We equip precast concrete plants and need about 40 battery-driven rail transfer carts a year, to carry slabs between halls. One person walks beside the cart and drives it. If the usual control fails, there must be a second way to drive it.

Payload is 20 t at 20 m/min, on slopes up to 0.5%. Before handover each cart carries 25 t. Slabs lie on two timbers as long as the deck is wide and at least 100 mm wide, placed anywhere, so one timber may carry 10 t. The load's centre may be 300 mm off lengthwise and 100 mm sideways. The deck must offer at least 5.4 x 1.8 m and lie no more than 620 mm above the rails. Over everything the cart may be 6.8 m long and 2.2 m wide. It is craned onto its track and may weigh 6.5 t.

The rails are 24 kg/m with a 51 mm head, flush with the floor, 1,435 mm apart inside. Older tracks are up to 8 mm off. The flange grooves are 60 mm wide and 35 mm deep. Apart from the wheels, nothing may come lower than 40 mm above the rails.

Our customers have 48 V chargers and want a 3 kW drive. A charge must last four hours of loaded running. Battery ventilation follows EN 62485-3. From full speed the cart must stop within 0.5 m of a stop command, also when power fails, and a dead cart must be towable. It must warn people while it moves. Halls are dusty and floors are hosed.

We aim at a works cost of 24,000 euros. We build in a general fabrication and machine shop with assembly and paint, and buy from the usual foundries, forges, gear cutters, moulders, heat treaters, sheet-metal firms and electrical wholesalers.

The designer's answer:

**What the rails and the timbers ask**

I allow 5.9 t for the cart, so 25.9 t rolls on four wheels, or 254 kN. With the load off centre by 300 mm and 100 mm, one wheel takes 0.558 x 0.567 of 196 kN plus a quarter of the cart: 77 kN. Rolling resistance is about 1% on clean rails and 1.5% on dirty ones. With the slope that makes 2%, or 5.1 kN, and 6.1 kN under the 25 t test.

**Two beams right over the rails**

The deck is 6,000 x 2,000 mm. The wheels stand 430 mm from its ends, 5,140 mm apart. Each sits in a cut-out at the end of a box beam that lies over its rail, so the load goes straight down. A rolled I-beam would be less work, but its single web would stand 125 mm from both wheel bearings. The webs of a 200 mm box are only 32 mm from them.

The beams are S235: 15 mm webs, 20 mm flanges, 465 mm deep. If both timbers lie at mid-span, the worse beam sees 111 kN x 5.14 m / 4 = 143 kN m, and 19 kN m from the cart's weight. Over 2,580 cm3 that is 63 MPa. Behind the wheel only 203 mm of web remains: 77 kN x 182 mm over 206 cm3, counting the webs alone, is 68 MPa. A 10 t timber at the deck's very end is worse. It stands 380 mm past the axle, and 56 kN x 380 mm over the same webs is 103 MPa.

**A deck light enough for the crane**

A 25 mm deck without ribs would add 940 kg and save about 245 kg of ribs. The cart would weigh about 6.3 t, close to the limit. I use 15 mm plate on cross channels every 800 mm, with ribs between them. Three screwed hatches open over battery, drive and controls. Their ribs are 50 mm deep; half of a 10 t timber lies on a hatch and stresses them to about 90 MPa.

Lugs under the deck's edge would need a spreader as long as they are apart, because a lengthwise pull bends them sideways, and the chains would bear on the skirt. So four swivel lifting points, supplied loose, stand on the deck over the beams, 3,200 mm apart lengthwise. Their M30 screws reach 80 mm down into blocks welded between the webs. They are taken out before the cart is loaded, and rubber plugs close the holes. The cart's weight lies about 150 mm behind the middle, so if only two points carry, one takes 55% of 5.9 t. With the chains at 45 degrees that is 4.6 t, and each point is rated for 5 t in any direction. That leaves only 8%, so it has to be worked out again with the finished cart's weight. The chains must be at least 2.5 m long. The block sees 32 kN x 170 mm / 4 over 20.8 cm3, or 65 MPa.

**Wheel size follows from the ground clearance**

The last gear wheel sits on the driven axle and reaches 105 mm below it. With 9 mm of room and a 10 mm wall, the case needs 124 mm. A 300 mm wheel at 40 mm clearance leaves 110 mm, so it fails. A 350 mm wheel leaves 125 mm at a clearance of 50 mm.

The wheel is 42CrMo4 at about 340 HB. With 40 mm of the rail head bearing, line contact under 77 kN gives 0.418 x sqrt(77,000 x 210,000 / (40 x 175)) = 635 MPa.

Each wheel is pressed on a short shaft between two identical cast housings with 22218 roller bearings. The inner bearing locates the shaft between four 5 mm rings, and the outer one floats. One ring moved across shifts the wheel 5 mm, so a pair covers 10 mm of gauge. The housings bolt against seats that are faced after the frame is welded, and 4 mm shims set height, toe and camber.

**One motor for both driven wheels**

Two wheel motors would need two controllers and two brakes, which the cost aim speaks against. An open chain would run in dust just above the floor. So one central reducer drives both rear wheels through two short shafts with crowned couplings.

The motor gives 19 N m at 1,500 rpm. At 20 m/min a 350 mm wheel turns at 18.2 rpm, so the ratio is 82.5. Two equal stages would need a last wheel of about 163 teeth, or 490 mm at module 3, far too deep. Three stages of 18:90, 18:81 and 18:66 lie in a row and fit. At 85% efficiency the axle gets 19 x 82.5 x 0.85 = 1,332 N m, or 7.6 kN at the rails, and twice that for starting.

The brake on the motor's tail is spring-applied, 32 N m. That is 15.1 kN at the treads, 0.58 m/s2 and about 0.1 m from full speed, before closing time and the armature's inertia. A pull handle on the rear end frees it for towing.

**Battery low between the beams**

Lead gel cells suit the 48 V chargers and cost less than lithium. There are 24 of 2 V and 180 Ah. On level, clean rails the cart needs 2.5 kN, about 25 A, and 2 A for brake and controls, or 108 Ah in four hours.

With the tray on top of the cross channels, the deck would come to 40 + 180 + 4 + 368 + 50 + 15 = 657 mm, above the limit. The tray therefore stands on low angles between the beams, and the deck lies at 550 mm. The hatch above has 409 cm2 of vent slots, set beside the cells, and the bay is open below.

**Controls, stops and cables**

The operator uses a radio transmitter; a pendant socket is the second way. The control box hangs under the deck, in a notch of the front end plate, and is wired from above through a gasketed lid. All stop contacts lie in series ahead of a safety relay, which drops contactor and brake together. Each end has a beacon with a sounder.

Battery and motor cables are 35 mm2. They run in conduits along the inner side of the left beam, and signals run along the right one. The battery leads rise to their plug, so water drips off before it.

**How it is made at 40 a year**

Frame plates are laser-cut and welded, which needs no tooling. Plates are spliced from lengths under 3 m with full-penetration welds. Wheels (160 a year), housings (320) and reducer case halves (80) repeat enough for sand-casting patterns; they get draft and machining stock. Shafts are turned and ground, and the gears and pinions are case-hardened 16MnCr5. Motor, brake, bearings, couplings, cells and switchgear are bought.

**Assembly and service**

The frame is welded, its seats are faced, and it is painted. Wheel units go in from below. Reducer and motor are joined on the bench and lifted in on four M20 bolts; connecting shafts and guards follow. The control box is hung and wired, then the battery is lowered in and plugged last. Oil filler and battery are reached through hatches. The oil drain takes a long key through a slot in the drive guard.

**Check against the brief**

- Payload, 10 t timber, off-centre load: met by calculation, 103 MPa in the beams, and 142 MPa in the deck plate if only the strip under the timber works. With 25 t they are 129 and 178 MPa, and S235 yields at 235 MPa. Fatigue at the welded corners over the wheels isn't shown; it has to be worked out for the customers' loads per day. The 25 t run is to be tested.
- Deck: met, 6.0 x 2.0 m at 550 mm; 5.4 x 1.8 m and 620 mm are asked.
- Overall size: met, 6.17 x 2.0 m over towing eye and stop buttons, of 6.8 x 2.2 m, but still without bumpers.
- Mass: met as drawn, about 5.6 t of 6.5 t, with 5.9 t allowed for in the sums; larger cells, fan, bumpers and posts come on top.
- Clearance: met, 50 mm against 40 mm.
- Rails, grooves and gauge: met, 20 mm flanges in 35 mm grooves and 10 mm of adjustment per pair for 8 mm.
- Speed, slope, 48 V, 3 kW: met, 20 m/min and 7.6 kN against 5.1 kN.
- Four hours: missed on dirty rails or uphill. With 2 A for brake and controls, either alone takes 40 A, or 160 Ah, and both together 52 A, or 208 Ah; 180 Ah cells used to 80% give 144 Ah. On clean, level rails it is to be tested. At a constant 75 A the battery would last 2.4 h at most. Cells of 260 Ah, used to 80%, would only just do, and the rolling resistance is a guess; it needs 300 Ah cells and room for them, so tray, leads and hatch slots have to be laid out anew.
- Stopping within 0.5 m: to be tested; I expect about 0.2 m.
- Ventilation: missed when timbers cover the slots. Clear, they have 409 cm2 against 333 cm2 for flooded cells of 180 Ah. Two timbers can cover nearly all of them, so a fan sized for the larger cells must blow air in during charging and for an hour after, and a flow switch must cut the charger off if it fails. The fan's flow, place and supply have to be worked out with the new battery.
- Towing: met. The brake is freed by hand, and each end of the left beam has an eye for a rigid towing bar; without one a dead cart could only be pushed. The motor stays geared to the wheels, so its armature, about 0.035 kg m2, acts like another 0.035 x (82.5 / 0.175)^2 = 7,800 kg. To start or stop 33.7 t at 0.58 m/s2 takes 19.5 kN, and with 5.1 kN for rolling and slope 25 kN. The eye is 20 mm thick with 19 mm left outside its hole, so 760 mm2 are sheared at 33 MPa, where S235 yields at about 135 MPa. As it sits 745 mm off the middle, the wheels press sideways on the rails with 25 kN x 745 / 5,140 = 3.6 kN, which the flanges take.
- Second control: met, with a pendant that is supplied loose.
- Warning: met, a beacon with a sounder at each end.
- Dust and hosing: to be tested.
- Works cost: not costed against the 24,000 euros; parts and hours have to be priced before release. One motor, lead cells, common wheels and housings, and untooled plate work serve it.

Weak spots, which stay open:
- The frame has no suspension, so a twisted track unloads a wheel and loads others beyond 77 kN. The buyer must tell us the worst twist, and the wheel loads have to be worked out for it; if a wheel lifts, one axle needs a pivot.
- The panel's controls sit only 287 mm above the rails and the rear stop buttons 400 mm, where EN 60204-1 asks for 600 mm. They have to move up onto posts at the ends; where slabs leave room for these is a question to the buyer.
- The obstacle sensors look out at one height and do not protect people. Each end needs a pressure-sensitive bumper in the stop chain that yields further than the cart takes to stop and leaves controls, sockets, sensors, towing eye and oil drain usable; 0.4 m is free for it, and the stopping test must show whether that is enough. The larger cells, the fan, the bumpers, the posts and the encoder asked for in these two lists are still missing from the model below, and each holds up its release.
- Without an encoder, creep speed is only estimated; the motor has to get one, and the controller an input for it.

design.py (build123d, millimetres) builds the pieces and their assembly, and ends with product, the parts list, where each made piece names the folder of its shop programs. Its other words: bodies: what moves as one, the first standing still; joins: how the copies of a body hold; joints: a tree, each at 0 in the pose drawn; couples: gears, screws, belts and cables; rolls: how it runs on the floor; cables: drawn only; order: each copy with the way it comes from, and how far; show: about six seconds of the product at work; along: threaded on before the wire is fixed; carries: the load of its use; yearly: how many are made in a year; spec: the ratings, loads, sizes and flows of such a product; drives: what moves each axis; tools: tool points with their payload. Part 1 of 4:

FILE: design.py
"""Battery rail transfer cart, 20 t. X runs along the rails toward the control panel; the flange tips stand on z = 0."""
import math

from build123d import *


# ---------------------------------------------------------------- main sizes
LENGTH = 6000
WIDTH = 2000
RAIL_TOP = 20  # the flanges run this deep in the floor's grooves
DECK_Z = RAIL_TOP + 550
WHEEL_R = 175
AXLE_Z = RAIL_TOP + WHEEL_R
AXLE_X = LENGTH / 2 - 430
TRACK_Y = 745  # middle of wheel and beam; inner gauge 1435 on 24 kg/m rail
LOWEST = RAIL_TOP + 50  # ground clearance
ENDS = SIDES = (1, -1)

# ---------------------------------------------------------------- welded frame
PLATE, HEAVY = 15, 20  # plate thicknesses
UNDER = DECK_Z - PLATE
INNER_END = LENGTH / 2 - PLATE
SKIRT_Z = DECK_Z - 120
END_Z, NOTCH_Z = RAIL_TOP + 305, RAIL_TOP + 360
NOTCH_TOP, NOTCH_FOOT = 380, 490  # half widths
BEAM_W, BEAM_Z = 200, RAIL_TOP + 70
WEB_Z = BEAM_Z + HEAVY
WEB_Y = (BEAM_W - PLATE) / 2
BEAM_IN, BEAM_OUT = TRACK_Y - BEAM_W / 2, TRACK_Y + BEAM_W / 2
FLANGE_W = 230
WEB_SPLICE, FLANGE_SPLICE = 1000, 1450  # staggered butt welds, as plates are 3 m at most
BEVEL, DECK_BEVEL, ROOT_FACE = 30, 45, 3  # ISO 9692-1 preparations: double V in beams and skirts, K in the deck and at the upright seats
EDGE_BREAK, DECK_CORNER = 0.5, 1  # cut edges that a hand meets are ground off at 45 degrees before painting
HEEL_X, HEEL_RUN = 2210, 40
DIAPHRAGM_X, SNIPE = (400, 1200, HEEL_X - 30), 20
CROSS_PITCH, CROSS_H, CROSS_W, CROSS_T = 800, 180, 70, 10  # channel
CROSS_X = [CROSS_PITCH * (k + 0.5) for k in range(4)]
CROSS_Z = UNDER - CROSS_H
RIB_H, RIB_Y = 150, (-330, 0, 330)
LIFT_X, LIFT_L, LIFT_H, LIFT_THREAD, LIFT_HOLE = 1600, 80, 50, 30, 33  # blocks for M30 lifting points, and the holes over them
TOW_Z, TOW_REACH, TOW_TIP, TOW_HOLE, TOW_HOLE_AT = RAIL_TOP + 330, 80, 35, 32, 45
SECTION = LENGTH / 5  # deck sections
HATCH_W, HATCH_GAP, HATCH_R = 1000, 2, 20
HATCH_X = (-3 * CROSS_PITCH, 0, 3 * CROSS_PITCH)
HATCH_SCREW_X, HATCH_SCREW_Y = 18, 400  # from the middle of the cross beam
HATCH_EYE_Y = 265  # M12 holes for lifting eyes
HATCH_RIB_L, HATCH_RIB_H, HATCH_RIB_Y = CROSS_PITCH - CROSS_W - 10, 50, [175 * k for k in range(-2, 3)]
VENT_L, VENT_W, VENT_X, VENT_PITCH = 110, 16, 295, 45  # slots beside the battery
CONDUIT_D, CONDUIT_T, CONDUIT_Y, CONDUIT_Z = 42, 2, 560, CROSS_Z + CROSS_H / 2
CONDUIT_X = (340, 2000)
CONDUIT_HOLE = CONDUIT_D + 0.5
SEAT_W, SEAT_T = 90, 30
SEAT_BACK, SEAT_UP, SEAT_FRONT = 150, 125, 220  # the housing's back and top faces and the seat's end, from the axle
SHIM, SEAT_STOCK = 4, 2
BAR_BACK, BAR_UP = SEAT_BACK + SHIM - SEAT_STOCK, SEAT_UP + SHIM - SEAT_STOCK  # the seats as rolled
SEAT_REAR = -BAR_BACK - SEAT_T  # where the seats meet the web's upright edge
TOP_FACED, BACK_FACED = -100, 85  # the facing stops here, short of the corner
GUSSET_X, GUSSET_W = (AXLE_X - 70, AXLE_X + 70), 60
BRIDGE_Z = AXLE_Z + WHEEL_R + RAIL_TOP + 10  # clear of the wheel's flange
BEACON_AT, SENSOR_Y, SENSOR_Z = (390, RAIL_TOP + 380), 525, RAIL_TOP + 505
RELEASE_Y, STATION_Y, REAR_ROW = 250, 600, RAIL_TOP + 400  # brake release and stop buttons on the rear end
STATION_W, STATION_H, STATION_FLOOR, STATION_SCREWS = 68, 53, 6, [(-25, -25), (25, 25)]
TRANSMITTER_Z, MAGNET_T = RAIL_TOP + 450, 6  # the transmitter is parked there too

# DIN 6885 keys: width, height, length, depth in the shaft, depth in the hub
WHEEL_KEY, COUPLING_KEY, SHEAR_KEY = (28, 16, 100, 10, 6.4), (20, 12, 63, 7.5, 4.9), (28, 16, 100, 6, 6.5)
SHEAR_POCKET = (SHEAR_KEY[2] + 4, SHEAR_KEY[0] + 0.1)  # long enough for a thicker or thinner back shim
OUTPUT_KEY, THIRD_KEY, SECOND_KEY, MOTOR_KEY = (22, 14, 56, 9, 5.4), (14, 9, 40, 5.5, 3.8), (10, 8, 22, 5, 3.3), (8, 7, 28, 4, 3.3)

# ---------------------------------------------------------------- wheel units: z runs outward from the wheel's middle
RIM_HALF, TREAD_W, RIM_IN = 57, 90, 148
FLANGE_R, FLANK_ANGLE, FLANK_FILLET = WHEEL_R + RAIL_TOP, 10, 4
FLANK_Z = RIM_HALF - TREAD_W
RIM_EDGE = 2
WEB_HOLES, WEB_HOLE_D = 6, 18  # they take the studs that hold the wheel while it is machined, and its sling
HUB_HALF, HUB_R, WEB_HALF, DISH_DRAFT, DISH_FILLET = 60, 78, 15, 6, 12
WHEEL_SEAT, JOURNAL, COLLAR, NUT_THREAD, SEAL_LAND, COUPLING_SEAT = 100, 90, 110, 85, 80, 70
S6, R6, M6, K6, H7 = 0.08, 0.06, 0.02, 0.01, 0.02  # ISO 286 fits, on the diameter
WHEEL_BEARING = (JOURNAL, 160, 40)  # 22218: bore, outside, width
BEARING_Z = 125
BEARING_IN, BEARING_OUT = BEARING_Z - WHEEL_BEARING[2] / 2, BEARING_Z + WHEEL_BEARING[2] / 2
LOCKNUT_D, LOCKNUT_W = 110, 19
STUB_END = BEARING_OUT + LOCKNUT_W + 1
HOUSING_W, BOSS_R, DRAFT = 70, 105, 1.5
FOOT_END, FOOT_T, FOOT_LOW, FOOT_BACK_T = 210, 30, 110, 45
NECK_X, NECK_R = 102, 12  # machined recess for the top bolts' heads
TOP_BOLTS, BACK_BOLTS, BACK_THREAD = (137, 185), (-50, 50), 35
POCKET_AT, POCKET_D, POCKET_DEEP = (-108, 86), 40, 20
COVER_R, COVER_PCD, COVER_BOLTS = 102, 184, 6
COVER_T, SEAL_COVER_T, COVER_TOP, COVER_ROOM, COVER_HUB_R = 10, 12, 25, 15, 72
LOCATING_T, LOCATING_RINGS, LOCATING_PLAY = 5, 2, 0.1  # so many rings lie on each side of a wheel's inner bearing
SPIGOT = (HOUSING_W - WHEEL_BEARING[2]) / 2 - LOCATING_RINGS * LOCATING_T - LOCATING_PLAY
WHEEL_SEAL, DRIVE_SEAL = (COLLAR, 130, 12), (SEAL_LAND, 100, 10)
SEAL_SHOULDER, LIP_GAP = 3, 3  # the wall outside each of these seals, and its gap round the shaft
WHEEL_SEAL_TOP, DRIVE_SEAL_TOP = SEAL_COVER_T - SEAL_SHOULDER, COVER_TOP - SEAL_SHOULDER
COUPLING_L, COUPLING_D, COUPLING_FLANGE, COUPLING_PCD, COUPLING_GAP = 70, 178, 16, 152, 2
DRIVE_SHOULDER = 200
WHEEL_JOINT_Y = TRACK_Y - DRIVE_SHOULDER - COUPLING_L - COUPLING_GAP

# ---------------------------------------------------------------- reducer: z runs toward the motor
# Module, pinion's teeth, wheel's teeth, centre distance, middle of the mesh, pinion's width, wheel's width, pinion's hand.
FIRST_STAGE = (1.5, 18, 90, 83, 58, 32, 28, 1)
SECOND_STAGE = (2, 18, 81, 101, -61, 50, 46, -1)
LAST_STAGE = (3, 18, 66, 130, 0, 76, 64, 1)
PRESSURE_ANGLE, BACKLASH = 20, 0.2  # each tooth is this much thinner
RATIO = math.prod(stage[2] / stage[1] for stage in (FIRST_STAGE, SECOND_STAGE, LAST_STAGE))
THIRD_X = LAST_STAGE[3]
SECOND_X = THIRD_X + SECOND_STAGE[3]
INPUT_X = SECOND_X + FIRST_STAGE[3]
OUTPUT_BEARING, THIRD_BEARING, SECOND_BEARING, INPUT_BEARING = (75, 115, 20), (40, 90, 23), (30, 62, 16), (25, 52, 15)
CASE_BEARINGS = [(0, OUTPUT_BEARING), (THIRD_X, THIRD_BEARING), (SECOND_X, SECOND_BEARING), (INPUT_X, INPUT_BEARING)]
OUTPUT_SEAT, THIRD_SEAT, SECOND_SEAT, INPUT_END = 78, 45, 32, 24
OUTPUT_SEAL, INPUT_SEAL = (75, 95, 10), (25, 40, 7)
THIRD_CAP, SECOND_CAP = (80, 8), (52, 7)  # outside, width; they shut the far half's bores through which the press's anvil backs these shafts and bearings
CASE_CAPS = {THIRD_X: THIRD_CAP, SECOND_X: SECOND_CAP}
SHOULDER_Z, END_FLOAT, HOB_RUN_OUT = 92, 0.25, 16
CASE_ROOM = ((0, 114), (305, 76))  # x and radius of the two ends, inside
CASE_PAD = ((0, 74), (INPUT_X, 60))
CASE_WALL, CASE_DEEP, CASE_FACE, CASE_RIM, CASE_RIM_T = 10, 90, 126, 30, 16
CASE_STOCK = 3
MOUNT_H, MOUNT_X, MOUNT_W, MOUNT_DEEP, MOUNT_Z, MOUNT_THREAD = 160, (0, 230), 56, 70, 40, 28
FILLER_X, FILLER_Y, FILLER_Z, FILLER_W, PLUG_THREAD = 115, 146, 45, 44, 17
LEVEL_AT = (276, -19)  # oil up to the glass reaches the middle of the input bearings' lowest balls; all other bearings and the three wheels dip deeper
DRAIN_AT, DRAIN_W, DRAIN_SPOT, DRAIN_DEEP = (-84, -104, 60), 34, 26, 70  # in the far half's rear end, level with the sump's floor
CASE_TOPS = [*[(x, MOUNT_W, MOUNT_H) for x in MOUNT_X], (FILLER_X, FILLER_W, FILLER_Y)]  # x, width and height of the bosses on top
CASE_SCREWS = [(-98, 98), (-139, 0), (-98, -98), (215, -113), (310, -101), (404, -20), (370, 77), (285, 104), (170, 119), (58, 132)]
SUMP_SCREWS, SUMP_BOSS, SUMP_THREAD = [(x, -113) for x in (-50, 50, 130)], 23, 26  # in bosses as deep as the case, where it has no room for a rim
SUMP_SPOT_Z = CASE_DEEP + CASE_WALL - 2
CASE_DOWELS, DOWEL_HOLES = [(-128, 53), (381, -66)], (7.98, 8.02)  # tight in the far half, free in the other
DOWEL_SLOT = (9, 8.04)  # the second dowel's place in the motor's half: it points at the first, so that their distance is free
DOWEL_L, DOWEL_PROUD = 40, 28  # they guide the second half before it meets a bearing
JACK_HOLES = [(-128, -53), (400, 35)]  # two M10 screws part the halves
SPOT_D, SPOT_Z = 20, CASE_RIM_T - 2
SHAFT_END = CASE_FACE + 6
CASE_JOINT_Y = SHAFT_END + COUPLING_L + COUPLING_GAP
JAW_D, JAW_HUB, JAW_GAP, SET_SCREW_L = 65, 35, 20, 12
MOTOR_SHAFT, MOTOR_STEP, MOTOR_R, MOTOR_L = 28, 5, 100, 300
MOTOR_Y = SHAFT_END + 2 * JAW_HUB + JAW_GAP + MOTOR_STEP  # the face of the motor's flange
MOTOR_X = -AXLE_X + INPUT_X
MOTOR_FLANGE, MOTOR_PCD, MOTOR_SPIGOT, MOTOR_THREAD = 200, 165, (130, 3.5), 18  # IEC 60072 flange FT165
BELL_L, BELL_D, BELL_ROOM, BELL_BORE, BELL_FLOOR, BELL_FLANGE_T = MOTOR_Y - CASE_FACE, 120, 107, JAW_D + 3, 12, 14
BELL_PILOT, BELL_PCD, BELL_THREAD = (76, 4), 92, 18
PILOT_FLOOR = CASE_FACE - BELL_PILOT[1] - 0.5
TERMINAL_X, TERMINAL_Z, TERMINAL_TOP, CONTROL_GLAND_X = 135, (244, 278), 70, 108
BRAKE_D, BRAKE_L, BRAKE_PCD, BRAKE_BORE, BRAKE_DISC = 148, 55, 132, 25, 10
LEVER_AT, CABLE_STOP_Y = BRAKE_L - 14, 435
BASE_X, BASE_Y = (-CROSS_X[3] - CROSS_W / 2 + 15, -CROSS_X[2] + CROSS_W / 2 - 15), (-565, 565)
GUARD_W, GUARD_T, GUARD_R, GUARD_FOOT, GUARD_BOLT_X, GUARD_BOLT_Y = 1120, 4, 4, 60, 35, (-440, -150, 150, 440)
KEY_SLOT_W, KEY_SLOT_AT = 40, (GUARD_W / 2 - DRAIN_AT[2], DRAIN_AT[1] - MOUNT_H)  # in the apron, in line with the drain
TROUGH_R, TROUGH_T, TROUGH_FOOT, TROUGH_Y = 100, 2, 40, (SHAFT_END + 2, BASE_Y[1])
TROUGH_L = TROUGH_Y[1] - TROUGH_Y[0]
TROUGH_BOLTS = [(e * (TROUGH_R + TROUGH_T + TROUGH_FOOT / 2), TROUGH_L / 2 + s * 110) for e in ENDS for s in SIDES]

# ---------------------------------------------------------------- battery
CELL_L, CELL_W, CELL_H, CELL_ROWS, POLE_H = 198, 65, 340, 12, 12
POLE_X = (CELL_L - CELL_W) / 2
BEARER, BEARER_T = 60, 10  # angle
TRAY_T, TRAY_R, TRAY_H, TRAY_END_H, TRAY_FOOT = 4, 4, 300, 410, 55
TRAY_W, TRAY_L = 2 * (CELL_L + TRAY_R + TRAY_T), CELL_ROWS * CELL_W + 2
TRAY_Z = WEB_Z + BEARER_T
TRAY_BOLT_X, TRAY_BOLT_Y, TRAY_EYE = 178, TRAY_L / 2 + 35, 40
BEARER_X = TRAY_W / 2 + 4 + BEARER_T
POLE_Z = TRAY_Z + TRAY_T + CELL_H + POLE_H
LINK_T, LUG_REACH, FUSE_REACH = 4, 40, 90
GUIDE_PLAY, GUIDE_FLARE, GUIDE_H, GUIDE_W, GUIDE_Y = 1.5, 30, 80, 42, 300
TRAY_HOLE = 10 + 2 * GUIDE_PLAY
CONNECTOR_AT = (20, HATCH_W / 2 + 85, CONDUIT_Z - 40)  # the socket's mouth: under the welded deck, clear of the hatch's joint and the tray's way
CONNECTOR, CONNECTOR_POLES, CONNECTOR_NOSE = (80, 55, 25), 28, 20
CONNECTOR_ASIDE, DRIP_LOOP = 140, 50  # it is lifted out this far inboard; the battery's leads sag this far below it
CONNECTOR_SCREWS = [(CONNECTOR[0] / 2, s * CONNECTOR_POLES / 2) for s in SIDES]
BARB_X, BARB_L, BARB_W, BARB_H, TONGUE_W = 7, 6, 8, 0.6, 16

# ---------------------------------------------------------------- control box: placed from its back, middle and underside
BOX_W, BOX_H = 500, 178
BOX_L, BOX_T, BOX_R, BOX_EAR, BOX_END_T, PANEL_T = 684, 2, 2, 42, 6, 3
ROOF_T, ROOF_TAB, ROOF_DRIP, LID_L = 6, 70, 9, 420
GASKET_T, GASKET_GAP = 3, 2  # free, and squeezed until panel or lid bears on its spacers
BOX_X, BOX_Z = LENGTH / 2 - PANEL_T - GASKET_GAP - BOX_L, CROSS_Z - ROOF_T - BOX_H
BOX_BEARER_X, BOX_BOLT_Y = BOX_X - 80, BOX_W / 2 + 24
BOX_BOLTS = [(x - BOX_X, s * BOX_BOLT_Y) for x in (CROSS_X[3] + HATCH_SCREW_X, CROSS_X[3] - HATCH_SCREW_X, BOX_BEARER_X + 35) for s in SIDES]
SCREW_RIM, KNOB_Z = 14, 22
LID_SCREWS = [(LID_L / 2 + e * (LID_L / 2 - SCREW_RIM), s * (BOX_W / 2 - SCREW_RIM)) for e in (-1, 0, 1) for s in (-1, 0, 1) if e or s]
PANEL_SCREWS = [(s * (BOX_W / 2 - SCREW_RIM), BOX_H / 2 + e * (BOX_H / 2 - SCREW_RIM)) for s in (-1, 0, 1) for e in ENDS]
FRAME_RIM, PANEL_ROW, SWITCH_HOLE, GAUGE_HOLE = 24, 116, 22.3, 52.5
GAUGE_Y, SWITCH_PITCH = -175, 60
LAMP_Y, KEY_Y, SELECTOR_Y, SPEED_Y, STOP_Y = [SWITCH_PITCH * k for k in range(-1, 4)]
CHASSIS_X, CHASSIS_W, CHASSIS_T = (35, 355), BOX_W - 2 * FRAME_RIM - 8, 8  # it passes the roof's opening
CHASSIS_Z = BOX_T + CHASSIS_T
CHASSIS_SCREWS = [(x, s * 205) for x in (50, 340) for s in SIDES]
LUG_H, UNIT_FOOT = 66, 4  # power terminals over the mounting plate
MAIN_LANE = 200  # the battery's plus runs here to the isolator
BOX_DRAIN_AT, SMALL_HOLE = (420, 0), 12.3
# In the far side wall, just inside the end plate's notch
ISOLATOR_STUDS, CHARGE_HOLE = 18, 40.5
ISOLATOR_AT, CHARGE_AT, PENDANT_AT, AERIAL_AT = (630, CHASSIS_Z + LUG_H - ISOLATOR_STUDS), (550, 122), (645, 130), (602, 140)
# Bought units on the mounting plate: middle, length, width, height, pitch of the screws
CONTROLLER = ((180, 70), 180, 140, 55, (196, 110))
CONTACTOR = ((318, 90), 44, 64, 52, (0, 80))
PRECHARGE = ((320, 10), 28, 16, 14, (42, 0))
FUSE_HOLDER = ((105, 165), 96, 40, 50, (112, 0))
CONVERTER = ((120, -62), 130, 90, 38, (146, 0))
RECEIVER = ((275, -62), 110, 80, 42, (126, 0))
SAFETY_RELAY = ((255, 170), 90, 35, 58, (106, 0))
UNITS = {"Motor controller": CONTROLLER, "Main contactor": CONTACTOR, "Precharge resistor": PRECHARGE, "Charging fuse": FUSE_HOLDER,
         "Converter": CONVERTER, "Radio receiver": RECEIVER, "Safety relay": SAFETY_RELAY}
CONTROLLER_STUDS = [(-70, 52.5 - 35 * k) for k in range(4)]  # B-, M1, M2, B+
CONTACTOR_STUDS, FUSE_STUDS, LOGIC_PLUG = [(0, 20), (0, -20)], [(-32, 0), (32, 0)], (50, -55)
POWER_GLANDS = [(y, CHASSIS_Z + LUG_H) for y in (MAIN_LANE, *[CONTROLLER[0][1] + y for _, y in CONTROLLER_STUDS[:3]])]
SIGNAL_GLANDS = [(-165 + 26 * k, 140) for k in range(9)]
BOARD_AT, BOARD_L, BOARD_W, BOARD_T, STANDOFF = (178, -170), 280, 100, 1.6, 10
BOARD_HOLES = [(x, y) for x in (-132, -44, 44, 132) for y in (-22, 22)]
PLUG_PITCH, PLUG_ROW_Y = 5.08, 38
PLUG_ROWS = {  # name and number of poles, from the back of the box; no two have the same number, so none can be swapped
    -1: [("front", 7), ("rear", 11), ("motor", 4), ("panel", 13)],
    1: [("safety", 9), ("supply", 2), ("controller", 10), ("receiver", 8), ("contactor", 5), ("charger", 3), ("pendant", 6)],
}
PLUGS = {name: (9 - BOARD_L / 2 + PLUG_PITCH * (sum(n for _, n in row[:k]) + poles / 2) + 6 * k, side * PLUG_ROW_Y, poles)
         for side, row in PLUG_ROWS.items() for k, (name, poles) in enumerate(row)}

FOOTED = (Align.CENTER, Align.CENTER, Align.MIN)
HANGING = (Align.CENTER, Align.CENTER, Align.MAX)
CORNER = (Align.MIN, Align.MIN)
X, Y, Z = Vector(1, 0, 0), Vector(0, 1, 0), Vector(0, 0, 1)


def tan(degrees):
    return math.tan(math.radians(degrees))


def circle_of(diameter, count, start=0):
    return [(diameter / 2 * math.cos(a), diameter / 2 * math.sin(a)) for a in (math.radians(start + 360 * k / count) for k in range(count))]


def both_halves(right):
    """A symmetric outline from its right half."""
    return [*right, *[(-x, y) for x, y in reversed(right)]]


def plate(outline, thickness):
    """A flat piece, centred on its thickness."""
    with BuildPart() as part:
        with BuildSketch():
            Polygon(*outline, align=None)
        extrude(amount=thickness / 2, both=True)
    return part.part


def strip(length, width, thickness):
    with BuildPart() as part:
        Box(length, width, thickness)
    return part.part


def bevelled(blank, splices, angle=BEVEL):
    """A plate whose ends at these x are bevelled from both faces, for butt welds of full penetration."""
    depth = (blank.bounding_box().size.Z - ROOT_FACE) / 2
    with BuildPart() as part:
        add(blank)
        for x in splices:
            end = part.faces().filter_by(Plane.YZ).filter_by_position(Axis.X, x - 0.1, x + 0.1)[0]
            chamfer(end.edges().filter_by(Axis.Y), depth, depth * tan(angle), reference=end)
    return part.part


def dressed(blank, *free):
    """A spliced plate with its long edges broken on the sides that stay free; each side is given by the way it faces."""
    with BuildPart() as part:
        Box(*blank.bounding_box().size)
        long_edges = part.edges().filter_by(Axis.X)
        chamfer([edge for way in free for edge in long_edges.group_by(Axis((0, 0, 0), way))[-1]], EDGE_BREAK)
        add(blank, mode=Mode.INTERSECT)
    return part.part


def outline_edges(flat):
    """The edges round both faces of a flat piece, without those of its holes."""
    return [edge for face in flat.faces().filter_by(Plane.XY) for edge in face.outer_wire().edges()]


def turned(profile):
    """A round piece from its (radius, z) outline."""
    with BuildPart() as part:
        with BuildSketch(Plane.XZ):
            Polygon(*profile, align=None)
        revolve(axis=Axis.Z)
    return part.part


def ring_profile(bore, outside, width, edge=0.5):
    a, b = bore / 2, outside / 2
    return [(a + edge, 0), (b - edge, 0), (b, edge), (b, width - edge), (b - edge, width), (a + edge, width), (a, width - edge), (a, edge)]


def shaft_profile(start, steps):
    """Outline of a stepped shaft; a step is (diameter, z of its end, lead-in chamfer)."""
    points, sizes = [(0, start)], [0, *[step[0] for step in steps], 0]
    for k, (d, end, edge) in enumerate(steps):
        r = d / 2
        points += [(r - edge, start), (r, start + edge)] if edge and d > sizes[k] else [(r, start)]
        points += [(r, end - edge), (r - edge, end)] if edge and d > sizes[k + 2] else [(r, end)]
        start = end
    return [*points, (0, start)]


def shaft_keyway(key, diameter, z):
    """The room of a closed keyway on the +X side of a shaft."""
    with BuildPart() as room:
        with BuildSketch(Plane.YZ.offset(diameter / 2 - key[3])):
            with Locations((0, z)):
                SlotOverall(key[2], key[0], rotation=90)
        extrude(amount=key[1])
    return room.part


def hub_keyway(key, bore, length):
    with BuildPart() as room:
        Box(bore / 2 + key[4], key[0], 2 * length, align=(Align.MIN, Align.CENTER, Align.CENTER))
    return room.part


# ================================================================ frame
def make_middle_web():
    return bevelled(strip(2 * WEB_SPLICE, UNDER - WEB_Z, PLATE), (-WEB_SPLICE, WEB_SPLICE))


def make_end_web():
    """The beam's end with its heel and the corner that takes the wheel; x and y from the axle.
    Along the upright seat it is bevelled for a K weld, whose caps of 3 mm at most stay 3.5 mm clear of the back bolts' washers."""
    back, top, depth = AXLE_X + SEAT_REAR, AXLE_Z + BAR_UP + SEAT_T, (PLATE - ROOT_FACE) / 2
    outline = [(WEB_SPLICE, WEB_Z), (HEEL_X, WEB_Z), (HEEL_X, BEAM_Z), (HEEL_X + HEEL_RUN, LOWEST), (back, LOWEST), (back, top),
               (AXLE_X + SEAT_FRONT, top), (AXLE_X + SEAT_FRONT, END_Z), (INNER_END, END_Z), (INNER_END, UNDER), (WEB_SPLICE, UNDER)]
    with BuildPart() as part:
        add(bevelled(plate([(x - AXLE_X, z - AXLE_Z) for x, z in outline], PLATE), [WEB_SPLICE - AXLE_X]))
        with BuildSketch(Plane.XZ.offset(-BAR_UP)):
            Polygon((SEAT_REAR, ROOT_FACE / 2), (SEAT_REAR, PLATE / 2), (SEAT_REAR - depth * tan(DECK_BEVEL), PLATE / 2), align=None)
            mirror(about=Plane.XZ)
        extrude(amount=AXLE_Z + BAR_UP - LOWEST, dir=(0, -1, 0), mode=Mode.SUBTRACT)
    return part.part


def make_top_flange():
    """The hole lets a lifting point's screw through."""
    with BuildPart() as part:
        add(bevelled(strip(INNER_END, BEAM_W - 2 * PLATE, HEAVY), [-INNER_END / 2]))
        with Locations((LIFT_X - INNER_END / 2, 0)):
            Hole(LIFT_HOLE / 2)
    return part.part


def make_bottom_flange():
    return dressed(bevelled(strip(2 * FLANGE_SPLICE, FLANGE_W, HEAVY), (-FLANGE_SPLICE, FLANGE_SPLICE)), Y, -Y)


def make_bottom_flange_end():
    return dressed(bevelled(strip(HEEL_X - FLANGE_SPLICE, FLANGE_W, HEAVY), [(FLANGE_SPLICE - HEEL_X) / 2]), Y, -Y)


def make_diaphragm():
    """Its sniped corners clear the beam's welds and vent the box."""
    with BuildPart() as part:
        Box(BEAM_W - 2 * PLATE, UNDER - HEAVY - WEB_Z, PLATE)
        chamfer(part.edges().filter_by(Axis.Z), SNIPE)
    return part.part


def make_wheel_bridge():
    """Ties the two webs together over the wheel, in line with the gussets."""
    high = UNDER - HEAVY - BRIDGE_Z
    return plate(both_halves([(BEAM_W / 2 - PLATE, 0), (BEAM_W / 2 - PLATE, high - SNIPE), (BEAM_W / 2 - PLATE - SNIPE, high)]), PLATE)


def make_top_seat():
    """Faced for the housing's top foot once the frame is welded; z = 0 is the bar as rolled, x from the axle."""
    with BuildPart() as part:
        with Locations((SEAT_REAR, 0)):
            Box(BAR_BACK + SEAT_T + SEAT_FRONT, SEAT_W, SEAT_T, align=(Align.MIN, Align.CENTER, Align.MIN))
        with Locations((TOP_FACED, 0)):
            Box(SEAT_FRONT - TOP_FACED, SEAT_W, SEAT_STOCK, align=(Align.MIN, Align.CENTER, Align.MIN), mode=Mode.SUBTRACT)
        with BuildSketch():
            SlotOverall(*SHEAR_POCKET)
        extrude(amount=SEAT_STOCK + SHEAR_KEY[4], mode=Mode.SUBTRACT)
        with Locations(*[(x, 0) for x in TOP_BOLTS]):
            Hole(20 / 2)
    return part.part


def make_upright_seat():
    """Faced for the housing's back foot once the frame is welded; z = 0 is the bar as rolled, x upward from the axle."""
    with BuildPart() as part:
        with Locations((LOWEST - AXLE_Z, 0)):
            Box(AXLE_Z + BAR_UP - LOWEST, SEAT_W, SEAT_T, align=(Align.MIN, Align.CENTER, Align.MIN))
            Box(AXLE_Z + BACK_FACED - LOWEST, SEAT_W, SEAT_STOCK, align=(Align.MIN, Align.CENTER, Align.MIN), mode=Mode.SUBTRACT)
        with Locations(*[(x, 0) for x in BACK_BOLTS]):
            Hole(22 / 2)
    return part.part


def shim(start, end, bolts):
    """Covers a housing's foot between these x, but for 5 mm at each end."""
    with BuildPart() as part:
        with Locations((start + 5, 0)):
            Box(end - start - 10, HOUSING_W, SHIM, align=(Align.MIN, Align.CENTER, Align.MIN))
        with Locations(*[(x, 0) for x in bolts]):
            Hole(22 / 2)
    return part.part


def make_top_shim():
    """Its thickness sets the wheel's height and camber."""
    with BuildPart() as part:
        add(shim(TOP_FACED, FOOT_END, TOP_BOLTS))
        with BuildSketch():
            SlotOverall(SHEAR_KEY[2] + 1, SHEAR_KEY[0] + 1)
        extrude(amount=SHIM, mode=Mode.SUBTRACT)
    return part.part


def make_back_shim():
    """Its thickness sets the wheel's toe."""
    return shim(-FOOT_LOW, BACK_FACED, BACK_BOLTS)


def make_gusset():
    high = UNDER - AXLE_Z - BAR_UP - SEAT_T
    return plate([(0, 12), (12, 0), (GUSSET_W, 0), (GUSSET_W, 25), (25, high), (0, high)], PLATE)


CONDUIT_WAYS = [(s * CONDUIT_Y, CONDUIT_Z - CROSS_Z) for s in SIDES]
RELEASE_WAY = (-RELEASE_Y, REAR_ROW - CROSS_Z)
BOX_HANGERS = [(BOX_X + x - CROSS_X[3], y) for x, y in BOX_BOLTS[:4]]


def make_cross_beam(ways=CONDUIT_WAYS, hangers=()):
    """Channel along Y, its back toward -X, its underside on z = 0."""
    with BuildPart() as part:
        Box(CROSS_W, 2 * BEAM_IN, CROSS_H, align=FOOTED)
        with Locations((CROSS_T, 0, CROSS_T)):
            Box(CROSS_W, 2 * BEAM_IN, CROSS_H - 2 * CROSS_T, align=FOOTED, mode=Mode.SUBTRACT)
        with Locations(Plane.YZ):
            with Locations(*ways):
                Hole(CONDUIT_HOLE / 2)
        with Locations((0, 0, CROSS_H)):
            with GridLocations(2 * HATCH_SCREW_X, 2 * HATCH_SCREW_Y, 2, 2):
                Hole(10 / 2, CROSS_T)
        if hangers:
            with Locations(*hangers):
                Hole(10 / 2, CROSS_T)
    return part.part


def make_front_cross_beam():
    return make_cross_beam(hangers=BOX_HANGERS)


def make_rear_cross_beam():
    return make_cross_beam([*CONDUIT_WAYS, RELEASE_WAY])


def make_deck_rib():
    """Runs from inside one channel to the back of the next."""
    half, toe = (CROSS_PITCH - CROSS_T) / 2, CROSS_W - CROSS_T + 2
    return plate([(-half, -RIB_H), (half, -RIB_H), (half, 0), (toe - half, 0), (toe - half, -CROSS_T), (-half, -CROSS_T)], PLATE)


def make_outrigger():
    return strip(WIDTH / 2 - PLATE - BEAM_OUT, UNDER - SKIRT_Z, PLATE)


def make_lifting_block():
    """Welded between the webs under the top flange; a lifting point's M30 screw reaches it through deck and flange."""
    with BuildPart() as part:
        Box(LIFT_L, BEAM_W - 2 * PLATE, LIFT_H, align=HANGING)
        Hole(LIFT_THREAD / 2)
    return part.part


def make_towing_eye():
    """Lies level on the end plate, y outward. Its root is as wide as the beam, so that the pull goes into both webs."""
    with BuildPart() as part:
        with BuildSketch() as outline:
            Polygon(*both_halves([(BEAM_W / 2, 0), (TOW_TIP, TOW_REACH)]), align=None)
            fillet(outline.vertices().group_by(Axis.Y)[-1], 30)
            with Locations((0, TOW_HOLE_AT)):
                Circle(TOW_HOLE / 2, mode=Mode.SUBTRACT)
        extrude(amount=HEAVY / 2, both=True)
        chamfer(part.edges().filter_by(Plane.XY).filter_by_position(Axis.Y, 1, TOW_REACH + 1), EDGE_BREAK)
    return part.part


def make_skirt():
    return dressed(bevelled(strip(INNER_END, UNDER - SKIRT_Z, PLATE), [-INNER_END / 2]), -Y)


def make_end_plate():
    """Seen from outside; y is the height over the floor."""
    with BuildPart() as part:
        add(plate(both_halves([(NOTCH_TOP, NOTCH_Z), (NOTCH_FOOT, END_Z), (BEAM_OUT, END_Z), (WIDTH / 2, SKIRT_Z), (WIDTH / 2, UNDER)]), PLATE))
        chamfer(part.edges().filter_by(Plane.XY).filter_by_position(Axis.Y, 0, UNDER - 1), EDGE_BREAK)
        with Locations(BEACON_AT):
            Hole(20 / 2)  # M20 x 1.5
        with Locations(*[(s * SENSOR_Y, SENSOR_Z) for s in SIDES]):
            Hole(18 / 2)  # M18 x 1
    return part.part


STATIONS = [(s * STATION_Y, REAR_ROW) for s in SIDES]
STATION_HOLES = [(x + dx, y + dy) for x, y in STATIONS for dx, dy in STATION_SCREWS]


def make_rear_end_plate():
    """It also carries two stop buttons and the handle that frees the brake"""
    with BuildPart() as part:
        add(make_end_plate())
        for holes, d in (([*STATIONS, (-RELEASE_Y, REAR_ROW)], SWITCH_HOLE), (STATION_HOLES, 4)):
            with Locations(*holes):
                Hole(d / 2)
    return part.part


def make_deck_plate():
    """The holes let the screws of two lifting points through."""
    with BuildPart() as part:
        add(dressed(bevelled(strip(SECTION, WIDTH, PLATE), (-SECTION / 2, SECTION / 2), DECK_BEVEL), Z))
        with Locations(*[(LIFT_X - SECTION, s * TRACK_Y) for s in SIDES]):
            Hole(LIFT_HOLE / 2)
    return part.part


def make_deck_frame():
    """A deck section with a hatch opening."""
    with BuildPart() as part:
        with BuildSketch():
            RectangleRounded(SECTION, WIDTH, DECK_CORNER)
            RectangleRounded(CROSS_PITCH, HATCH_W, HATCH_R, mode=Mode.SUBTRACT)
        extrude(amount=PLATE / 2, both=True)
        underside, top = part.faces().filter_by(Plane.XY).sort_by(Axis.Z)
        chamfer([*top.edges(), *underside.inner_wires()[0].edges()], EDGE_BREAK)
    return part.part


HATCH_SCREWS = [(e * (CROSS_PITCH / 2 - HATCH_SCREW_X), s * HATCH_SCREW_Y) for e in ENDS for s in SIDES]
HATCH_SINK = 22.8  # takes an ISO 10642 M10 head just under the deck


def make_hatch(vents=()):
    with BuildPart() as part:
        with BuildSketch():
            RectangleRounded(CROSS_PITCH - 2 * HATCH_GAP, HATCH_W - 2 * HATCH_GAP, HATCH_R - HATCH_GAP)
            if vents:
                with Locations(*vents):
                    SlotOverall(VENT_L, VENT_W, mode=Mode.SUBTRACT)
        extrude(amount=PLATE / 2, both=True)
        underside, top = part.faces().filter_by(Plane.XY).sort_by(Axis.Z)
        chamfer([*top.edges(), *underside.outer_wire().edges()], EDGE_BREAK)
        with Locations(*[(x, y, PLATE / 2) for x, y in HATCH_SCREWS]):
            CounterSinkHole(11 / 2, HATCH_SINK / 2, counter_sink_angle=90)
        with Locations(*[(0, s * HATCH_EYE_Y) for s in SIDES]):
            Hole(12 / 2)
    return part.part


VENTS = [(e * VENT_X, (a + b) / 2 + k * VENT_PITCH) for e in ENDS for a, b in zip(HATCH_RIB_Y, HATCH_RIB_Y[1:]) for k in (-1, 0, 1)]


def make_battery_hatch():
    """409 cm2 of slots at the top of the bay, which is open below; EN 62485-3 asks 333 cm2 even for flooded cells."""
    return make_hatch(VENTS)


def make_hatch_rib():
    half = HATCH_RIB_L / 2
    return plate(both_halves([(half - 80, -HATCH_RIB_H), (half, -PLATE), (half, 0)]), HEAVY)


def make_conduit():
    with BuildPart() as part:
        Cylinder(CONDUIT_D / 2, CONDUIT_X[1] - CONDUIT_X[0])
        Hole(CONDUIT_D / 2 - CONDUIT_T)
    return part.part


TRAY_SEATS = [(BEARER_X - TRAY_BOLT_X, s * TRAY_BOLT_Y) for s in SIDES]
BOX_SEATS = [(BOX_X + x - BOX_BEARER_X, y) for x, y in BOX_BOLTS[4:]]


def bearer(holes):
    """Angle along Y, its corner on the axis."""
    with BuildPart() as part:
        with BuildSketch(Plane.XZ):
            Rectangle(BEARER, BEARER_T, align=CORNER)
            Rectangle(BEARER_T, BEARER, align=CORNER)
        extrude(amount=BEAM_IN, both=True)
        with Locations(*holes):
            Hole(10 / 2)
    return part.part


def make_battery_bearer():
    return bearer(TRAY_SEATS)


def make_box_bearer():
    return bearer(BOX_SEATS)


GUIDE_TOP = [(GUIDE_W, GUIDE_H), (GUIDE_FLARE, GUIDE_H), (0, 10), (0, 0)]
GUIDE_X = TRAY_W / 2 + GUIDE_PLAY


def make_side_guide():
    """Stands on a bearer's upright and reaches down its back; the slope leads the tray in from 30 mm aside."""
    back = BEARER_X - GUIDE_X
    return plate([*GUIDE_TOP, (back, 0), (back, BEARER_T - BEARER), (back + 15, BEARER_T - BEARER), (GUIDE_W, 0)], PLATE)


def make_end_stop():
    """Leads the tray's foot over its bolt holes."""
    return plate([*GUIDE_TOP, (GUIDE_W, 0)], PLATE)


def make_connector_bracket():
    """Reaches from a cross beam's back to the battery socket's mouth, which is x = 0."""
    with BuildPart() as part:
        Box(CROSS_X[0] - CROSS_W / 2 - CONNECTOR_AT[0], CONNECTOR[1] + 5, PLATE, align=(Align.MIN, Align.CENTER, Align.MAX))
        with Locations(*CONNECTOR_SCREWS):
            Hole(7 / 2)
    return part.part


REDUCER_BOLTS = [(-AXLE_X + x, s * MOUNT_Z) for x in MOUNT_X for s in SIDES]
GUARD_BOLTS = [(BASE_X[0] + GUARD_BOLT_X, y) for y in GUARD_BOLT_Y]
COUPLING_GUARD_BOLTS = [(-AXLE_X + x, s * (TROUGH_Y[0] + y)) for s in SIDES for x, y in TROUGH_BOLTS]
BASE_WINDOWS = [  # middle, length, width: oil fillers, couplings, oil glass, and the corner over the motor's terminals and brake
    ((-AXLE_X + FILLER_X, 0), 130, 170), *[((-AXLE_X, s * 340), 150, 260) for s in SIDES], ((-AXLE_X + LEVEL_AT[0], -230), 170, 200),
    ((MOTOR_X + 120, BASE_Y[1]), 540, 210)]


def make_drive_base():
    """The reducer hangs under it, and carries the motor. X from the driven axle."""
    with BuildPart() as part:
        with BuildSketch():
            with Locations((AXLE_X + BASE_X[0], BASE_Y[0])):
                RectangleRounded(BASE_X[1] - BASE_X[0], BASE_Y[1] - BASE_Y[0], 10, align=CORNER)
            for (x, y), length, width in BASE_WINDOWS:
                with Locations((AXLE_X + x, y)):
                    RectangleRounded(length, width, 25, mode=Mode.SUBTRACT)
        extrude(amount=HEAVY / 2, both=True)
        chamfer(part.edges().filter_by(Plane.XY), EDGE_BREAK)
        for holes, d in ((REDUCER_BOLTS, 22), (GUARD_BOLTS + COUPLING_GUARD_BOLTS, 10)):
            with Locations(*[(AXLE_X + x, y) for x, y in holes]):
                Hole(d / 2)
    return part.part


CABLE_STOP_H = REAR_ROW - CROSS_Z


def make_cable_stop():
    """Stands on the drive base and takes the adjuster of the brake's release cable."""
    with BuildPart() as part:
        add(plate(both_halves([(25, 0), (15, CABLE_STOP_H + 15)]), PLATE))
        with Locations((0, CABLE_STOP_H)):
            Hole(10 / 2)
    return part.part


# ================================================================ wheel units
def wheel_section(stock=0):
    """Half section of the wheel; stock is added on the machined faces of the casting."""
    rim, hub, tread, tip = RIM_HALF + stock, HUB_HALF + stock, WHEEL_R + stock, FLANGE_R + stock
    flank_end = FLANK_Z + stock - (RAIL_TOP - RIM_EDGE) * tan(FLANK_ANGLE)
    flank = [(tread, FLANK_Z + stock), (tip - RIM_EDGE, flank_end), (tip, flank_end - RIM_EDGE)]
    dish = [(HUB_R - stock * tan(DISH_DRAFT), hub), (HUB_R + (HUB_HALF - WEB_HALF) * tan(DISH_DRAFT), WEB_HALF),
            (RIM_IN - (RIM_HALF - WEB_HALF) * tan(DISH_DRAFT), WEB_HALF), (RIM_IN + stock * tan(DISH_DRAFT), rim)]
    bore = WHEEL_SEAT / 2 - stock
    with BuildSketch(Plane.XZ) as section:
        Polygon((bore, hub), *dish, (tread, rim), *flank, (tip, -rim), *[(r, -z) for r, z in reversed(dish)], (bore, -hub), align=None)
        fillet([v for v in section.vertices() if abs(abs(v.Y) - WEB_HALF) < 0.01], DISH_FILLET)
        fillet(section.vertices().sort_by_distance(flank[0])[0], FLANK_FILLET)
        if not stock:
            chamfer([v for v in section.vertices() if v.X < bore + 0.01], 1)
            chamfer([v for v in section.vertices() if v.X > tread - 0.01 and abs(v.Y) > rim - 0.01], RIM_EDGE)
    return section.sketch


def make_wheel():
    """Single flange, cylindrical tread, dished on both sides."""
    with BuildPart() as part:
        revolve(wheel_section(), axis=Axis.Z)
        add(hub_keyway(WHEEL_KEY, WHEEL_SEAT, HUB_HALF), mode=Mode.SUBTRACT)
        with Locations(*circle_of(HUB_R + RIM_IN, WEB_HOLES, 30)):
            Hole(WEB_HOLE_D / 2)
    return part.part


THREAD_RELIEF = (NUT_THREAD - 3, 6)  # diameter, width
JOURNAL_END = BEARING_OUT - 2  # short of the bearing's face, so that the locknut clamps the ring
THREAD_START = JOURNAL_END + THREAD_RELIEF[1]
STUB_STEPS = [(NUT_THREAD, -THREAD_START, 1.5), (THREAD_RELIEF[0], -JOURNAL_END, 0), (JOURNAL + M6, -BEARING_IN, 1), (COLLAR, -HUB_HALF, 1),
              (WHEEL_SEAT + S6, HUB_HALF - 1, 1), (JOURNAL + M6, JOURNAL_END, 1), (THREAD_RELIEF[0], THREAD_START, 0), (NUT_THREAD, STUB_END, 1.5)]
DRIVE_KEY_Z = -DRIVE_SHOULDER - COUPLING_L / 2
# A shaft: where it starts, its steps, and its keyways as (key, diameter, middle).
IDLE_SHAFT = (-STUB_END, STUB_STEPS, [(WHEEL_KEY, WHEEL_SEAT, 0)])
DRIVE_SHAFT = (-DRIVE_SHOULDER - COUPLING_L, [(COUPLING_SEAT + R6, -DRIVE_SHOULDER, 1), (SEAL_LAND, -STUB_END, 1), *STUB_STEPS],
               [(WHEEL_KEY, WHEEL_SEAT, 0), (COUPLING_KEY, COUPLING_SEAT, DRIVE_KEY_Z)])
LINK_HALF = (WHEEL_JOINT_Y - CASE_JOINT_Y) / 2 - COUPLING_GAP
CONNECTING_SHAFT = (-LINK_HALF, [(COUPLING_SEAT + R6, COUPLING_L - LINK_HALF, 1), (SEAL_LAND, LINK_HALF - COUPLING_L, 1), (COUPLING_SEAT + R6, LINK_HALF, 1)],
                    [(COUPLING_KEY, COUPLING_SEAT, e * (LINK_HALF - COUPLING_L / 2)) for e in ENDS])


def shaft(start, steps, keyways):
    with BuildPart() as part:
        add(turned(shaft_profile(start, steps)))
        for keyway in keyways:
            add(shaft_keyway(*keyway), mode=Mode.SUBTRACT)
    return part.part


def make_idle_shaft():
    return shaft(*IDLE_SHAFT)


def make_drive_shaft():
    return shaft(*DRIVE_SHAFT)


def make_connecting_shaft():
    return shaft(*CONNECTING_SHAFT)


WHEEL_SPACER = (JOURNAL + 0.1, COLLAR, BEARING_IN - HUB_HALF)


def make_wheel_spacer():
    """Between hub and outer bearing; the seal runs on it."""
    return turned(ring_profile(*WHEEL_SPACER, 1))


def housing_blank(stock=0):
    """The corner housing's drafted body; stock is added on the machined faces of the casting."""
    half, lean = HOUSING_W / 2 + stock, (HOUSING_W / 2 + stock) * tan(DRAFT)
    back, top, under, neck = -SEAT_BACK - stock - lean, SEAT_UP + stock + lean, SEAT_UP - FOOT_T - stock - lean, NECK_X + stock + lean
    with BuildPart() as part:
        with BuildSketch() as outline:
            Polygon((back, top), (back, -FOOT_LOW), (FOOT_BACK_T - SEAT_BACK, -FOOT_LOW), (-BOSS_R / 2, -BOSS_R / 2), (0, 0), (NECK_X - 4, -30), (neck, 0),
                    (neck, under), (FOOT_END, under), (FOOT_END, top), align=None)
            Circle(BOSS_R)
            fillet(outline.vertices().sort_by_distance((neck, under))[0], NECK_R - stock - lean)
            fillet(outline.vertices().sort_by_distance((-BOSS_R * 0.7, -BOSS_R * 0.7))[0], 15)
        extrude(amount=half, both=True, taper=DRAFT)
        for side in SIDES:
            with BuildSketch(Plane.XY.offset(side * (HOUSING_W / 2 - POCKET_DEEP))):
                with Locations(POCKET_AT):
                    Circle(POCKET_D / 2 - 2)
            extrude(amount=side * (POCKET_DEEP + stock), taper=-6, mode=Mode.SUBTRACT)
        fillet([edge for edge in part.edges().filter_by(GeomType.CIRCLE) if abs(abs(edge.center().Z) - HOUSING_W / 2 + POCKET_DEEP) < 0.01], 4)
    return part.part


def make_housing():
    """Corner bearing housing, the same on both sides of a wheel; x toward the cart's end, y up."""
    with BuildPart() as part:
        add(housing_blank())
        with BuildSketch() as machined:
            with Locations((-SEAT_BACK, SEAT_UP)):
                Rectangle(3 * FOOT_END, 2 * SEAT_UP, align=(Align.MIN, Align.MAX))
            with Locations((NECK_X, SEAT_UP - FOOT_T)):
                RectangleRounded(FOOT_END, 3 * SEAT_UP, NECK_R, align=(Align.MIN, Align.MAX), mode=Mode.SUBTRACT)
        extrude(amount=HOUSING_W, both=True, mode=Mode.INTERSECT)
        for side in SIDES:
            with Locations(Location((0, 0, side * HOUSING_W / 2), (90 - 90 * side, 0, 0))):
                CounterSinkHole((WHEEL_BEARING[1] + H7) / 2, (WHEEL_BEARING[1] + H7) / 2 + 1, counter_sink_angle=90)
        with Locations(*circle_of(COVER_PCD, COVER_BOLTS, 30)):
            Hole(11 / 2)
        with BuildSketch(Plane.XZ.offset(-SEAT_UP)):
            SlotOverall(SHEAR_KEY[2], SHEAR_KEY[0])
        extrude(amount=SHEAR_KEY[3], mode=Mode.SUBTRACT)
        with Locations(*[Location((x, SEAT_UP, 0), (90, 0, 0)) for x in TOP_BOLTS]):
            Hole(22 / 2, FOOT_T + 1)
        with Locations(*[Location((-SEAT_BACK, y, 0), (0, 90, 0)) for y in BACK_BOLTS]):
            Hole(20 / 2, BACK_THREAD)
            Hole(17.5 / 2, BACK_THREAD + 8)
        with Locations(Location((NECK_X, 0, 0), (0, 90, 0))):  # grease way to the bearing's groove, M10 x 1
            Hole(10 / 2, 10)
            Hole(9 / 2, BOSS_R / 2)
    return part.part


SPIGOT_R = WHEEL_BEARING[1] / 2 - 0.04


def cover_skirt(flange):
    """From the spigot's face round the spigot and the flange; z = 0 bears on the housing."""
    return [(SPIGOT_R - 0.5, -SPIGOT), (SPIGOT_R, 0.5 - SPIGOT), (SPIGOT_R, 0), (COVER_R, 0), (COVER_R, flange - 1), (COVER_R - 1, flange)]


def cover_room(floor):
    """From the spigot's face up to the floor of the bore, which takes a wheel seal or clears a locknut."""
    r = WHEEL_SEAL[1] / 2
    return [(r + 1, -SPIGOT), (r, 1 - SPIGOT), (r, floor)]


def seal_shoulder(seal, z):
    """The wall that a seal is pressed against from inside, so that grease can't push it out."""
    return [(seal[0] / 2 + LIP_GAP, z), (seal[0] / 2 + LIP_GAP, z + SEAL_SHOULDER)]


COVER_CROWN = [(COVER_HUB_R + 8, COVER_T), (COVER_HUB_R, COVER_TOP)]
DRIVE_ROOM = DRIVE_SEAL_TOP - DRIVE_SEAL[2]
# A cover: its outside and its inside, each from the spigot's face up.
END_COVER = ([*cover_skirt(COVER_T), *COVER_CROWN], [*cover_room(COVER_ROOM), (0, COVER_ROOM), (0, COVER_TOP)])

DRIVE_COVER = (END_COVER[0], [*cover_room(DRIVE_ROOM), (DRIVE_SEAL[1] / 2 + 1, DRIVE_ROOM), (DRIVE_SEAL[1] / 2, DRIVE_ROOM + 1),
                              (DRIVE_SEAL[1] / 2, DRIVE_SEAL_TOP), *seal_shoulder(DRIVE_SEAL, DRIVE_SEAL_TOP)])
SEAL_COVER = (cover_skirt(SEAL_COVER_T), [*cover_room(WHEEL_SEAL_TOP), *seal_shoulder(WHEEL_SEAL, WHEEL_SEAL_TOP)])


def cover(outside, inside, hole):
    with BuildPart() as part:
        add(turned([*outside, *reversed(inside)]))
        with Locations(*circle_of(COVER_PCD, COVER_BOLTS, 30)):
            Hole(hole / 2)
    return part.part


def make_end_cover():
    """It stands 10 mm off the shaft's end, and 5 when the wheel is moved across for gauge."""
    return cover(*END_COVER, 11)


def make_drive_cover():
    """It stands 8 mm off the locknut, and 3 when the wheel is moved across for gauge."""
    return cover(*DRIVE_COVER, 11)


def make_seal_cover():
    """On the wheel's side; the cover bolts pass through the housing and screw into it."""
    return cover(*SEAL_COVER, 10)


# ================================================================ reducer
def helix_angle(stage):
    return math.degrees(math.acos(stage[0] * (stage[1] + stage[2]) / 2 / stage[3]))


def gear_sizes(stage, pinion):
    """Teeth, pitch radius, width and helix angle (right-handed if positive) of a stage's pinion or wheel."""
    teeth = stage[1] if pinion else stage[2]
    return teeth, stage[3] * teeth / (stage[1] + stage[2]), stage[5] if pinion else stage[6], helix_angle(stage) * stage[7] * (1 if pinion else -1)


def tip_diameter(stage, pinion):
    return 2 * (gear_sizes(stage, pinion)[1] + stage[0])


def twist(stage, pinion):
    """Degrees by which the teeth wind over the gear's width."""
    _, pitch, width, helix = gear_sizes(stage, pinion)
    return math.degrees(width * tan(helix) / pitch)


def helical_teeth(stage, pinion):
    """A toothed cylinder about the middle of its mesh; a tooth starts on +X at its lower end."""
    teeth, pitch, width, helix = gear_sizes(stage, pinion)
    pressure = math.atan(tan(PRESSURE_ANGLE) / math.cos(math.radians(helix)))
    base, tip, root = pitch * math.cos(pressure), pitch + stage[0], pitch - 1.25 * stage[0]

    def flank(r, side, turn=0):
        roll = math.acos(min(base / r, 1))
        half = (math.pi / teeth - BACKLASH / pitch) / 2 + math.tan(pressure) - pressure - math.tan(roll) + roll
        return r * math.cos(turn + side * half), r * math.sin(turn + side * half)

    radii = [root, (root + pitch) / 2, pitch, (pitch + tip) / 2, tip]
    with BuildLine() as tooth:
        Spline([flank(r, -1) for r in radii])
        RadiusArc(flank(tip, -1), flank(tip, 1), -tip)
        Spline([flank(r, 1) for r in reversed(radii)])
        RadiusArc(flank(root, 1), flank(root, -1, 2 * math.pi / teeth), -root)
    low = stage[4] - width / 2
    section = Face(Wire([Pos(0, 0, low) * Rot(0, 0, 360 * k / teeth) * edge for k in range(teeth) for edge in tooth.edges()]))
    return Solid.extrude_linear_with_rotation(section, (0, 0, low), (0, 0, width), twist(stage, pinion))


def mesh_ends(stage, pinion):
    half = gear_sizes(stage, pinion)[2] / 2
    return stage[4] - half, stage[4] + half


def gear_wheel(stage, bore, key):
    low, high = mesh_ends(stage, False)
    with BuildPart() as part:
        add(helical_teeth(stage, False))
        r = bore / 2
        add(turned([(0, low), (r + 0.5, low), (r, low + 0.5), (r, high - 0.5), (r + 0.5, high), (0, high)]), mode=Mode.SUBTRACT)
        add(hub_keyway(key, bore, SHOULDER_Z), mode=Mode.SUBTRACT)
    return part.part


def make_first_gear():
    return gear_wheel(FIRST_STAGE, SECOND_SEAT, SECOND_KEY)


def make_second_gear():
    return gear_wheel(SECOND_STAGE, THIRD_SEAT, THIRD_KEY)


def make_output_gear():
    return gear_wheel(LAST_STAGE, OUTPUT_SEAT, OUTPUT_KEY)


def pinion_step(stage):
    return tip_diameter(stage, True), mesh_ends(stage, True)[1], 0


PINION_1, PINION_2, PINION_3 = (mesh_ends(stage, True) for stage in (FIRST_STAGE, SECOND_STAGE, LAST_STAGE))
GEAR_1, GEAR_2, GEAR_3 = (mesh_ends(stage, False) for stage in (FIRST_STAGE, SECOND_STAGE, LAST_STAGE))
INPUT_SHAFT = (-SHOULDER_Z - INPUT_BEARING[2],
               [(INPUT_BEARING[0] + K6, -SHOULDER_Z, 0.5), (30, PINION_1[0] - HOB_RUN_OUT, 0.5), (23, PINION_1[0], 0), pinion_step(FIRST_STAGE),
                (23, SHOULDER_Z - 3, 0), (30, SHOULDER_Z, 0), (INPUT_BEARING[0] + K6, SHAFT_END, 0.3), (INPUT_END + K6, SHAFT_END + JAW_HUB, 0.5)],
               [(MOTOR_KEY, INPUT_END, SHAFT_END + JAW_HUB / 2)])
SECOND_SHAFT = (-SHOULDER_Z - SECOND_BEARING[2],
                [(SECOND_BEARING[0] + K6, PINION_2[0], 0.5), pinion_step(SECOND_STAGE), (31, PINION_2[1] + HOB_RUN_OUT, 0), (40, GEAR_1[0], 0.5),
                 (SECOND_SEAT + 0.03, GEAR_1[1] - 1, 0.3), (SECOND_BEARING[0] + K6, SHOULDER_Z + SECOND_BEARING[2], 0.5)],
                [(SECOND_KEY, SECOND_SEAT, FIRST_STAGE[4])])
THIRD_SHAFT = (-SHOULDER_Z - THIRD_BEARING[2],
               [(THIRD_BEARING[0] + K6, GEAR_2[0] + 1, 0.5), (THIRD_SEAT + 0.04, PINION_3[0], 0.5), pinion_step(LAST_STAGE), (47, SHOULDER_Z, 0.5),
                (THIRD_BEARING[0] + K6, SHOULDER_Z + THIRD_BEARING[2], 0.5)],
               [(THIRD_KEY, THIRD_SEAT, SECOND_STAGE[4])])
OUTPUT_SHAFT = (-SHAFT_END - COUPLING_L,
                [(COUPLING_SEAT + R6, -SHAFT_END, 1), (OUTPUT_BEARING[0] + K6, GEAR_3[0] + 1, 1), (OUTPUT_SEAT + R6, GEAR_3[1], 0.5), (86, SHOULDER_Z, 0.5),
                 (OUTPUT_BEARING[0] + K6, SHAFT_END, 1), (COUPLING_SEAT + R6, SHAFT_END + COUPLING_L, 1)],
                [(OUTPUT_KEY, OUTPUT_SEAT, 0), *[(COUPLING_KEY, COUPLING_SEAT, s * (SHAFT_END + COUPLING_L / 2)) for s in SIDES]])


def pinion_shaft(stage, start, steps, keyways):
    """The pinion is cut from the shaft itself."""
    with BuildPart() as part:
        add(shaft(start, steps, keyways))
        with Locations((0, 0, stage[4])):
            Cylinder(tip_diameter(stage, True), stage[5], mode=Mode.SUBTRACT)
        add(helical_teeth(stage, True))
    return part.part


def make_input_shaft():
    return pinion_shaft(FIRST_STAGE, *INPUT_SHAFT)


def make_second_shaft():
    return pinion_shaft(SECOND_STAGE, *SECOND_SHAFT)


def make_third_shaft():
    return pinion_shaft(LAST_STAGE, *THIRD_SHAFT)


def make_output_shaft():
    return shaft(*OUTPUT_SHAFT)


# Spacers between a gear and its bearing: bore, outside, length.
OUTPUT_SPACER = (OUTPUT_BEARING[0] + 0.1, 86, SHOULDER_Z + GEAR_3[0])
THIRD_SPACER = (THIRD_BEARING[0] + 0.1, 52, SHOULDER_Z + GEAR_2[0])
SECOND_SPACER = (SECOND_BEARING[0] + 0.1, 39, SHOULDER_Z - GEAR_1[1])
PINION_SPACER = (SECOND_BEARING[0] + 0.1, 39, SHOULDER_Z + PINION_2[0])


def make_output_spacer():
    return turned(ring_profile(*OUTPUT_SPACER))


def make_third_spacer():
    return turned(ring_profile(*THIRD_SPACER))
